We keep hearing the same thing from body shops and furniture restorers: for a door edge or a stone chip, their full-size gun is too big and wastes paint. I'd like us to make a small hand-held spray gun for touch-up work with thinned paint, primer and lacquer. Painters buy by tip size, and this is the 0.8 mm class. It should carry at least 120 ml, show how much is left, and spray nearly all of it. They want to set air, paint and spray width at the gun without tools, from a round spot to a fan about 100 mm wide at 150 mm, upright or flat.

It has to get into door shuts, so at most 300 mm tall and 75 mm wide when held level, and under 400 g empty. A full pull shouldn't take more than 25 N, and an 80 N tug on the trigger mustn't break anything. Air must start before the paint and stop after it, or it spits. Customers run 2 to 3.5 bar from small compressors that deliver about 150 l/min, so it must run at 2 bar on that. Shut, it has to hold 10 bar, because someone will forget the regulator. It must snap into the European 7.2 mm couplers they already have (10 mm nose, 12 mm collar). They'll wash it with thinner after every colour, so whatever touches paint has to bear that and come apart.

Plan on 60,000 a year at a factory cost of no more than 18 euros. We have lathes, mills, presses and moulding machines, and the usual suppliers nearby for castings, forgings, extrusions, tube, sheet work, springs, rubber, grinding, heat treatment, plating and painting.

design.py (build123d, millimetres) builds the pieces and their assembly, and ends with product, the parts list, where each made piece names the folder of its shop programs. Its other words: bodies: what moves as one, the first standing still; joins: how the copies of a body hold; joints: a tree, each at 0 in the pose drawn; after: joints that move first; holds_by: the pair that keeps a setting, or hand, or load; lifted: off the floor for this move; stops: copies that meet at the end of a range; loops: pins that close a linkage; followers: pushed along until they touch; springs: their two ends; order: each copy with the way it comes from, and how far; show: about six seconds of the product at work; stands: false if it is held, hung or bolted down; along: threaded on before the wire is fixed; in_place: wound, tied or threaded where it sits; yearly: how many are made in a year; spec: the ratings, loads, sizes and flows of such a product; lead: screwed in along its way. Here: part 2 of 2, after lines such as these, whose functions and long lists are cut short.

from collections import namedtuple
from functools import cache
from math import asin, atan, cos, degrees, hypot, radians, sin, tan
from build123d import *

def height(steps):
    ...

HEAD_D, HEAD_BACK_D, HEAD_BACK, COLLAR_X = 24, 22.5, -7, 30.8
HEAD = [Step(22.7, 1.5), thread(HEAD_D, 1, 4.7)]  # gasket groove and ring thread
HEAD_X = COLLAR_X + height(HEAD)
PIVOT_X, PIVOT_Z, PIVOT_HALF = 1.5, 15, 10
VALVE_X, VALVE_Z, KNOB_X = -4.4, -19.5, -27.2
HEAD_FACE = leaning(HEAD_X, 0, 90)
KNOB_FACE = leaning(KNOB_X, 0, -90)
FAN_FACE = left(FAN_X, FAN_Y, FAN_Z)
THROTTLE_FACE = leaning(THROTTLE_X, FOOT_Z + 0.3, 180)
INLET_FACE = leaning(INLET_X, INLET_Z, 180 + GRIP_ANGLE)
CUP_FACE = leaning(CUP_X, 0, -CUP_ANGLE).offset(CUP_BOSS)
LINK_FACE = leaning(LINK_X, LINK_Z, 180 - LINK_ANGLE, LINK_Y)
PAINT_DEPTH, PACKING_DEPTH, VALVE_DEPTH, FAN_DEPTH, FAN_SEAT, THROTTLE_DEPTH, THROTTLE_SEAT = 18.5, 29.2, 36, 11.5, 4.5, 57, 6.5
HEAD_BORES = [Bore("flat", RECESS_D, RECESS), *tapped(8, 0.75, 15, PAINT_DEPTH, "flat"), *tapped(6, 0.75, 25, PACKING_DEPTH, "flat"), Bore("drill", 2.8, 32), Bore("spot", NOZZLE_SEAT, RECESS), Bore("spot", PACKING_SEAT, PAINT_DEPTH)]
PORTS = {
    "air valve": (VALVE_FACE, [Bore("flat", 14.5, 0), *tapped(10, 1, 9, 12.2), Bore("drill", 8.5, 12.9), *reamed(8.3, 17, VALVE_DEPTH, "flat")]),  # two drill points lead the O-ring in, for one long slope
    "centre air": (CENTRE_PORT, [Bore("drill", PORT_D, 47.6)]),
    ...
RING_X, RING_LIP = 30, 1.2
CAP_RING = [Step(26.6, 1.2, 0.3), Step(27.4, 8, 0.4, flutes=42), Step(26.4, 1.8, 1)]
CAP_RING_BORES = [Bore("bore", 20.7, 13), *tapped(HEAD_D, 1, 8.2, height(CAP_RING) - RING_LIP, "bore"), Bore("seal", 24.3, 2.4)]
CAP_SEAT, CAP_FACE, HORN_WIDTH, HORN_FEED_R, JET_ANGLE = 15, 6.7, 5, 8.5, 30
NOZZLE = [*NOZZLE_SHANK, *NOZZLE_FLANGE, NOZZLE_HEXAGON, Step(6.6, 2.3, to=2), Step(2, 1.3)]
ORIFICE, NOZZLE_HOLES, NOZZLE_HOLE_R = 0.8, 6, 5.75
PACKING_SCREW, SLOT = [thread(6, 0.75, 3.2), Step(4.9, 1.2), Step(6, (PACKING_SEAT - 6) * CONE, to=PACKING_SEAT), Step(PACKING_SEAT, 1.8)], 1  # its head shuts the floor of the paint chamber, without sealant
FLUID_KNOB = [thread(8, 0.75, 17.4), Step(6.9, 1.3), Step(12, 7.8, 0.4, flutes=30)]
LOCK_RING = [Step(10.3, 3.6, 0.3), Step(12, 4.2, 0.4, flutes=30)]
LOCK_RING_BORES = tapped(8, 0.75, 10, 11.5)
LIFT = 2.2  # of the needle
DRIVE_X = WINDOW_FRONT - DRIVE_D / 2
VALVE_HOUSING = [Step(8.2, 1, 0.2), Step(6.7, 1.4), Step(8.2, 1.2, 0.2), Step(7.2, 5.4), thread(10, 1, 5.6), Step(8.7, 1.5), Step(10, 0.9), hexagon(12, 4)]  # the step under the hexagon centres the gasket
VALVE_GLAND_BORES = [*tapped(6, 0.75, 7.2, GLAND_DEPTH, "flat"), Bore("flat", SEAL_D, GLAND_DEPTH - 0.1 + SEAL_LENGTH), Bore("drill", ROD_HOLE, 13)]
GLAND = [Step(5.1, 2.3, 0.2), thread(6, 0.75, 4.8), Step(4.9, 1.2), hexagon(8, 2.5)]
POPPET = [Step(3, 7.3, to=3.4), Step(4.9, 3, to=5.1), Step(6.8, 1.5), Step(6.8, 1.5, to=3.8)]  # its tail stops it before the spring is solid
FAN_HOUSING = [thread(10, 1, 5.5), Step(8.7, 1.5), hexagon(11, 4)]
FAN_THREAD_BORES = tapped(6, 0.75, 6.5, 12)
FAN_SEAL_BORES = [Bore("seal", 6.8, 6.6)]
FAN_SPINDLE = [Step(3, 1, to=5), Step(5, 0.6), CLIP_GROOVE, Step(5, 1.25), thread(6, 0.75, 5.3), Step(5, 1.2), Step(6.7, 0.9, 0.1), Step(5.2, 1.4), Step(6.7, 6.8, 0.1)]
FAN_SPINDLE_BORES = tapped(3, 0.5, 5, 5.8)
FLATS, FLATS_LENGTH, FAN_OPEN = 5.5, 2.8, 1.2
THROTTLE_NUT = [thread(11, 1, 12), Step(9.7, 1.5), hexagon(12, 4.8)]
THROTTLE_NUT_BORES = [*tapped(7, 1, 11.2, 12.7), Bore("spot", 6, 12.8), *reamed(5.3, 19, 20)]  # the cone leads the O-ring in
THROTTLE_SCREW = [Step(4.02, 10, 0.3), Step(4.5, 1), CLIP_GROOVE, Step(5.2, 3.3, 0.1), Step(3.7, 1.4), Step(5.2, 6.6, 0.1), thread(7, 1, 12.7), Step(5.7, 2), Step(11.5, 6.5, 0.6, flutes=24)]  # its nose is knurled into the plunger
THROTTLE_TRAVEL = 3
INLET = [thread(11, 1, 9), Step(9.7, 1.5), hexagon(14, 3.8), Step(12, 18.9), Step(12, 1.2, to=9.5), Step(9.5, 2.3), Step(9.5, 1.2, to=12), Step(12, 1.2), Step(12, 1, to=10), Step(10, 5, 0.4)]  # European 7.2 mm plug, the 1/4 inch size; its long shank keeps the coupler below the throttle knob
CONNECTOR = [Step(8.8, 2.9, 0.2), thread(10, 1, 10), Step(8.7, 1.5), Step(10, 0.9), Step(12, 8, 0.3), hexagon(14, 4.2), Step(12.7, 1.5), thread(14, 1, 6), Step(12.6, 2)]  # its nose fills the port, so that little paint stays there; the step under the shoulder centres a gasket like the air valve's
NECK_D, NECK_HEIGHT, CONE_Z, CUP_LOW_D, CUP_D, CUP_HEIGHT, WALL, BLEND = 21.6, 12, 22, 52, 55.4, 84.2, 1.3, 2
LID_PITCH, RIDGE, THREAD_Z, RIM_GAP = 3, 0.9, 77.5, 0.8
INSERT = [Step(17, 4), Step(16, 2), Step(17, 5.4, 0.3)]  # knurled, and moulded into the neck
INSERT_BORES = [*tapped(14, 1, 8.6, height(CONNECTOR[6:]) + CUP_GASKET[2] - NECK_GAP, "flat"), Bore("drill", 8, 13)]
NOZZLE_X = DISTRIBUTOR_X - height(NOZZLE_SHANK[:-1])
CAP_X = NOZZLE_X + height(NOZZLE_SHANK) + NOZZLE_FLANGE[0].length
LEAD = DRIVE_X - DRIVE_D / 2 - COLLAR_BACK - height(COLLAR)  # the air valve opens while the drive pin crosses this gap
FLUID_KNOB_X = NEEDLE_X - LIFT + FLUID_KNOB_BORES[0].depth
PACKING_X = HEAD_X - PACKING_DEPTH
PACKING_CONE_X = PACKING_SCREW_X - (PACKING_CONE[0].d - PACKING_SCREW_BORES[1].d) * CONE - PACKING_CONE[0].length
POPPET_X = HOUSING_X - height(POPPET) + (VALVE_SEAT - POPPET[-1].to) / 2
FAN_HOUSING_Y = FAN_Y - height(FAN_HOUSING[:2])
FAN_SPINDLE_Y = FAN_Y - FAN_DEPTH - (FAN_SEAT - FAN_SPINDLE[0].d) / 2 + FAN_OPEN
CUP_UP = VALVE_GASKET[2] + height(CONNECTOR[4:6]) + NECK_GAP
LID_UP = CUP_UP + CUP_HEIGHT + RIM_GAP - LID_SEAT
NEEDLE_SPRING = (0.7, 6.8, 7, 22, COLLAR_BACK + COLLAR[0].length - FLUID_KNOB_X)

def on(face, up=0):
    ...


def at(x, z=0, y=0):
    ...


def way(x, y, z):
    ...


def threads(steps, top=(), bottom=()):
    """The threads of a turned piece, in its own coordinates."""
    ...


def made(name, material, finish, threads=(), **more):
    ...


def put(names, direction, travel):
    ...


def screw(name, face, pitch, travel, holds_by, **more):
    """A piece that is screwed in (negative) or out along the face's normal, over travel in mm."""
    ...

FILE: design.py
BRASS, STAINLESS, STEEL, WIRE, PLATED, NATURAL = "brass C360", "stainless steel 303", "free-cutting steel 11SMnPb30", "stainless spring steel 301", "chrome", "#ecebe8 plastic"
FORE, AFT, LEFT, RIGHT, DOWN, UP_CUP = (1, 0, 0), (-1, 0, 0), (0, 1, 0), (0, -1, 0), (0, 0, -1), CUP_FACE.z_dir
PULL = degrees(asin((DRIVE_X - PIVOT_X) / hypot(PIVOT_Z, DRIVE_X - PIVOT_X - LEAD - LIFT)) - atan((DRIVE_X - PIVOT_X - LEAD - LIFT) / PIVOT_Z))

VALVE_TRAVEL = POPPET_X - VALVE_X + VALVE_DEPTH
RING_TRAVEL = KNOB_X - FLUID_KNOB_X + height(FLUID_KNOB[:2]) - height(LOCK_RING)
FAN_OUT = FAN_HOUSING_Y - FAN_SPINDLE_Y - height(FAN_SPINDLE[:3])
FAN_SHUT, THROTTLE_SHUT = -360 * FAN_OPEN / FAN_SPINDLE[4].pitch, -360 * THROTTLE_TRAVEL / THROTTLE_SCREW[6].pitch
BODY_THREADS = [{"male": True, "d": HEAD_D, "pitch": HEAD[1].pitch, "from": [HEAD_X - HEAD[1].length, 0, 0], "to": [HEAD_X, 0, 0]}] + [
    {"male": False, "d": bore.d, "pitch": bore.pitch, "from": list(face.offset(-max(wider.depth for wider in bores if wider.d > bore.d)).origin), "to": list(face.offset(-bore.depth).origin)}
    for face, bores in [(HEAD_FACE, HEAD_BORES), *PORTS.values()] for bore in bores if bore.pitch]

product = {
    "name": "Mini gravity-feed spray gun",
    "yearly": 60000,
    "pieces": {
        **made("Body", "aluminium A380", "#8c1417 paint", BODY_THREADS),
        **made("Air cap", BRASS, PLATED),
        **made("Cap ring", BRASS, PLATED, threads(CAP_RING, bottom=CAP_RING_BORES)),
        **made("Cap washer", "PTFE", NATURAL),
        **made("Cap retainer", WIRE, "stainless steel", flexible=True),
        **made("Nozzle", STAINLESS, "stainless steel", threads(NOZZLE)),
        **made("Distributor", "HDPE", NATURAL),
        **made("Packing cone", "PTFE", NATURAL),
        **made("Packing spring", WIRE, "stainless steel"),
        **made("Packing screw", BRASS, "brass", threads(PACKING_SCREW)),
        **made("Needle", "stainless steel 304", "stainless steel"),
        **made("Needle collar", BRASS, "brass"),
        **made("Needle spring", WIRE, "stainless steel"),
        **made("Fluid knob", BRASS, "nickel", threads(FLUID_KNOB)),
        **made("Lock ring", BRASS, "nickel", threads(LOCK_RING, bottom=LOCK_RING_BORES)),
        **made("Trigger", "steel DC01", PLATED),
        **made("Pivot pin", "cold-heading steel C10C", "nickel"),
        **made("Drive pin", "stainless steel 420", "stainless steel"),
        **made("Valve housing", BRASS, "nickel", threads(VALVE_HOUSING, VALVE_GLAND_BORES)),
        **made("Gland", BRASS, "nickel", threads(GLAND)),
        **made("Valve stem", "stainless steel 304", "stainless steel"),
        **made("Poppet", "acetal (POM)", NATURAL),
        **made("Valve spring", WIRE, "stainless steel"),
        **made("Fan housing", BRASS, "nickel", threads(FAN_HOUSING, bottom=[FAN_THREAD_BORES[1]._replace(depth=height(FAN_HOUSING) - FAN_SEAL_BORES[0].depth)])),
        **made("Fan spindle", BRASS, "brass", threads(FAN_SPINDLE, FAN_SPINDLE_BORES)),
        **made("Fan knob", "zinc", PLATED),
        **made("Throttle nut", BRASS, "nickel", threads(THROTTLE_NUT, THROTTLE_NUT_BORES)),
        **made("Throttle screw", BRASS, PLATED, threads(THROTTLE_SCREW)),
        **made("Plunger", BRASS, "brass"),
        **made("Link plug", "brass C260", "nickel"),
        **made("Inlet plug", STEEL, "nickel", threads(INLET)),
        **made("Cup connector", BRASS, "nickel", threads(CONNECTOR)),
        **made("Cup gasket", "PTFE", NATURAL),
        **made("Cup insert", BRASS, "nickel", threads(INSERT, bottom=INSERT_BORES)),
        **made("Cup", "PP", NATURAL),
        **made("Lid", "PP", NATURAL),
        **made("Vent plug", "HDPE", NATURAL),
        "Filter": {"bought": "nylon mesh paint strainer 7 x 16", "material": "PA6", "finish": NATURAL, "grams": 0.3},
        "Valve gasket": {"bought": "flat sealing ring 10 x 12 x 1, aluminium, for M10", "material": "aluminium 1050-H14", "finish": "aluminium", "grams": 0.1},
        "Knob screw": {"bought": "ISO10642 M3x6 A2", "finish": "stainless steel"},
        "E-clip": {"bought": "DIN6799 3.2", "material": "stainless spring steel 301", "finish": "stainless steel"},
        "Packing": {"bought": "ORING 2.5x1", "material": "rubber NBR"},
        "Cap gasket": {"bought": "ORING 22x1", "material": "rubber EPDM"},  # in the horn air; it bears the ketones and esters of gun wash
        "Valve O-ring": {"bought": "ORING 6.5x1", "material": "rubber NBR"},
        "Fan O-ring": {"bought": "ORING 5x1", "material": "rubber NBR"},
        "Throttle O-ring": {"bought": "ORING 3.5x1", "material": "rubber NBR"},
    },
    "bodies": {
        "frame": ["Body-1"],
        "trigger": ["Trigger-1"],
        "drive pin": ["Drive pin-1", "E-clip-2", "E-clip-3"],
        "needle": ["Needle-1", "Needle collar-1"],
        "air valve": ["Valve stem-1", "Poppet-1"],
        "fluid knob": ["Fluid knob-1"],
        "lock ring": ["Lock ring-1"],
        "cap ring": ["Cap ring-1"],
        "air cap": ["Air cap-1", "Cap washer-1", "Cap retainer-1"],
        "cup": ["Cup-1", "Cup insert-1", "Cup gasket-1"],
        "fan knob": ["Fan spindle-1", "E-clip-4", "Fan O-ring-1", "Fan knob-1", "Knob screw-1"],
        "throttle": ["Throttle screw-1", "E-clip-5", "Throttle O-ring-1", "Plunger-1"],
        "lid": ["Lid-1", "Vent plug-1"],
    },
    # Anaerobic sealant seals and locks the threads of inlet plug, throttle nut, fan housing and knob screw, and seals the link plug; it stands here as no join
    "joins": [["Needle collar-1", "Needle-1", "press"], ["Poppet-1", "Valve stem-1", "press"], ["Plunger-1", "Throttle screw-1", "press"], ["Link plug-1", "Body-1", "press"], ["Vent plug-1", "Lid-1", "press"],
              ["Cup-1", "Cup insert-1", "overmould"], ["Cup gasket-1", "Cup insert-1", "press"]],
    "joints": [
        {"name": "trigger", "type": "hinge", "on": "frame", "moves": "trigger", "at": at(PIVOT_X, PIVOT_Z), "axis": way(*LEFT), "range": [0, PULL], "holds_by": "hand"},
        {"name": "drive pin", "type": "slide", "on": "frame", "moves": "drive pin", "at": at(DRIVE_X), "axis": way(*AFT), "range": [0, LEAD + LIFT]},
        {"name": "needle", "type": "slide", "on": "frame", "moves": "needle", "at": at(DRIVE_X), "axis": way(*AFT), "range": [0, LIFT]},  # 0.4 more with the fluid knob backed out, until the poppet stops the trigger
        {"name": "air valve", "type": "slide", "on": "frame", "moves": "air valve", "at": at(VALVE_X, VALVE_Z), "axis": way(*AFT), "range": [0, VALVE_TRAVEL]},
        screw("fluid knob", KNOB_FACE, FLUID_KNOB[0].pitch, (-LIFT, FLUID_KNOB[0].length), ["Lock ring-1", "Body-1"], comes_out=True, after={"lock ring": 1200}),
        screw("lock ring", KNOB_FACE, FLUID_KNOB[0].pitch, (0, RING_TRAVEL), ["Lock ring-1", "Body-1"], on="fluid knob"),
        screw("cap ring", HEAD_FACE, HEAD[1].pitch, (0, HEAD_X - RING_X), ["Cap gasket-1", "Cap ring-1"], comes_out=True, lifted=True),
        {"name": "air cap", "type": "hinge", "on": "cap ring", "moves": "air cap", "at": at(CAP_X), "axis": way(*FORE), "holds_by": ["Cap ring-1", "Cap washer-1"], "after": {"cap ring": 45}, "lifted": True},
        screw("fan knob", FAN_FACE, FAN_SPINDLE[4].pitch, (-FAN_OPEN, FAN_OUT), ["Fan O-ring-1", "Fan housing-1"]),
        screw("throttle", THROTTLE_FACE, THROTTLE_SCREW[6].pitch, (-THROTTLE_TRAVEL, 0), ["Throttle O-ring-1", "Throttle nut-1"]),
        screw("cup", CUP_FACE.offset(CUP_UP), INSERT_BORES[1].pitch, (0, INSERT_BORES[1].depth), ["Cup gasket-1", "Cup connector-1"], comes_out=True),
        screw("lid", CUP_FACE.offset(LID_UP), LID_PITCH, (0, 2 * LID_PITCH), ["Lid-1", "Cup-1"], on="cup", comes_out=True),  # its thread wedges the lip in the cup, as tight as it is turned
    ],
    "loops": [{"between": ["trigger", "drive pin"], "type": "slot", "at": at(DRIVE_X), "axis": way(*LEFT), "along": way(*DOWN)}],
    "followers": [{"joint": "needle", "between": ["Needle collar-1", "Drive pin-1"], "toward": -1}, {"joint": "air valve", "between": ["Valve stem-1", "Trigger-1"], "toward": -1}],
    "stops": [
        {"joint": "trigger", "at": 0, "between": ["Drive pin-1", "Body-1"]},
        {"joint": "needle", "at": 0, "between": ["Needle-1", "Nozzle-1"]},
        {"joint": "needle", "at": LIFT, "between": ["Needle-1", "Fluid knob-1"]},
        {"joint": "air valve", "at": 0, "between": ["Poppet-1", "Valve housing-1"]},
        {"joint": "air valve", "at": VALVE_TRAVEL, "between": ["Poppet-1", "Body-1"]},
        {"joint": "fan knob", "at": FAN_SHUT, "between": ["Fan spindle-1", "Body-1"]},
        {"joint": "fan knob", "at": 360 * FAN_OUT / FAN_SPINDLE[4].pitch, "between": ["E-clip-4", "Fan housing-1"]},
        {"joint": "throttle", "at": THROTTLE_SHUT, "between": ["Plunger-1", "Body-1"]},
        {"joint": "throttle", "at": 0, "between": ["E-clip-5", "Throttle nut-1"]},
    ],
    "springs": [
        {"copy": "Needle spring-1", "from": ["fluid knob", at(FLUID_KNOB_X)], "to": ["needle", at(FLUID_KNOB_X + NEEDLE_SPRING[4])]},
        {"copy": "Packing spring-1", "from": ["frame", at(PACKING_X)], "to": ["frame", at(PACKING_CONE_X)]},
        {"copy": "Valve spring-1", "from": ["frame", at(VALVE_X - VALVE_DEPTH, VALVE_Z)], "to": ["air valve", at(POPPET_X + height(POPPET[:2]), VALVE_Z)]},
    ],
    "order": [
        {"put": ["Body-1"]},
        put("Link plug-1", LINK_FACE.z_dir, 10),
        put("Valve gasket-2", UP_CUP, 15),
        put("Cup connector-1", UP_CUP, 20),
        put("Inlet plug-1", INLET_FACE.z_dir, 15),
        {"group": "throttle", "steps": [{"put": ["Throttle screw-1"]}, put("Throttle O-ring-1", (0, 0, 1), 20), put("Throttle nut-1", (0, 0, 1), 25), put("E-clip-5", FORE, 10), put("Plunger-1", (0, 0, 1), 10)]},
        put("@throttle", DOWN, 90),
        put("Valve spring-1", FORE, 80),
        {"group": "air valve", "steps": [
            {"put": ["Valve housing-1"]}, put("Valve gasket-1", AFT, 20), put("Valve O-ring-1", AFT, 5), put("Packing-1", FORE, 10), put("Gland-1", FORE, 10),
            {"group": "stem", "steps": [{"put": ["Valve stem-1"]}, put("Poppet-1", AFT, 10)]}, put("@stem", AFT, 40)]},
        put("@air valve", FORE, 65),
        {"group": "fan valve", "steps": [{"put": ["Fan spindle-1"]}, put("Fan O-ring-1", LEFT, 10), put("Fan housing-1", RIGHT, 20), put("E-clip-4", AFT, 10)]},
        put("@fan valve", LEFT, 15),
        put("Fan knob-1", LEFT, 10),
        put("Knob screw-1", LEFT, 10),
        put("Packing spring-1", FORE, 35),
        put("Packing cone-1", FORE, 35),
        put("Packing screw-1", FORE, 35),
        put("Trigger-1", (0.3, 0, -1), 90),
        put("Pivot pin-1, Drive pin-1", LEFT, 35),
        put("E-clip-1, E-clip-2, E-clip-3", AFT, 10),
        put("Cap gasket-1, Distributor-1", FORE, 15),
        put("Nozzle-1", FORE, 20),
        {"group": "cap", "steps": [{"put": ["Air cap-1"]}, put("Cap washer-1", FORE, 15), put("Cap ring-1", FORE, 25), {"put": ["Cap retainer-1"], "in_place": "opened"}]},
        put("@cap", FORE, 20),
        {"group": "needle", "steps": [{"put": ["Needle-1"]}, put("Needle collar-1", FORE, 55)]},
        put("@needle", AFT, 80),
        put("Needle spring-1", AFT, 35),
        {"group": "fluid knob", "steps": [{"put": ["Fluid knob-1"]}, put("Lock ring-1", FORE, 20)]},
        put("@fluid knob", AFT, 20),
        put("Filter-1", UP_CUP, 20),
        {"group": "cup", "steps": [{"put": ["Cup insert-1"]}, put("Cup-1", UP_CUP, 15), put("Cup gasket-1", -UP_CUP, 15)]},
        put("@cup", UP_CUP, 15),
        {**put("Lid-1", UP_CUP, 15), "lead": LID_PITCH, "at": list(on(CUP_FACE).position)},
        put("Vent plug-1", UP_CUP, 8),
    ],
    "show": [
        {"move": {"throttle": -360, "fan knob": 360}, "seconds": 1.2},
        {"move": {"trigger": PULL}, "seconds": 1},
        {"move": {"trigger": 0}, "seconds": 0.7},
        {"move": {"lock ring": 480}, "seconds": 0.8},
        {"move": {"fluid knob": -480}, "seconds": 0.9},
        {"move": {"trigger": 0.65 * PULL}, "seconds": 0.8},
        {"move": {"trigger": 0}, "seconds": 0.7},
    ],
    "stands": False,  # held in the hand, or hung by its hook
    "spec": {
        "size": [246, 64, 148],
        "grams": 361,
        "mates": [["Inlet plug-1", "European 7.2 mm coupler"]],
        "work": [{"drive": "trigger", "by": "finger", "out": "needle", "travel": LIFT}],
        "loads": [{"in": "Body-1", "bar": 12}, {"joint": "trigger", "newtons": 100}],
        "flows": [
            {"of": "air", "bar": 3.5, "in": list(on(INLET_FACE, 20).position), "out": at(CAP_X + 2, 0, 5.5), "open": {"trigger": PULL}, "shut": {"trigger": 0}},
            {"of": "air", "bar": 3.5, "in": list(on(INLET_FACE, 20).position), "out": at(CAP_X + 2, 0, 5.5), "open": {"trigger": PULL}, "shut": {"trigger": PULL, "throttle": THROTTLE_SHUT}},
            {"of": "air", "bar": 3.5, "in": list(on(INLET_FACE, 20).position), "out": at(CAP_X + 4, 0, HORN_FEED_R), "open": {"trigger": PULL}, "shut": {"trigger": PULL, "fan knob": FAN_SHUT}},
            {"of": "paint", "bar": 0.01, "in": list(on(CUP_FACE, CUP_UP + CONE_Z).position), "out": at(NOZZLE_X + height(NOZZLE) - 0.8, 0, 0.33), "open": {"trigger": PULL}, "shut": {"trigger": 0}, "bore": ORIFICE},
        ],
    },
}
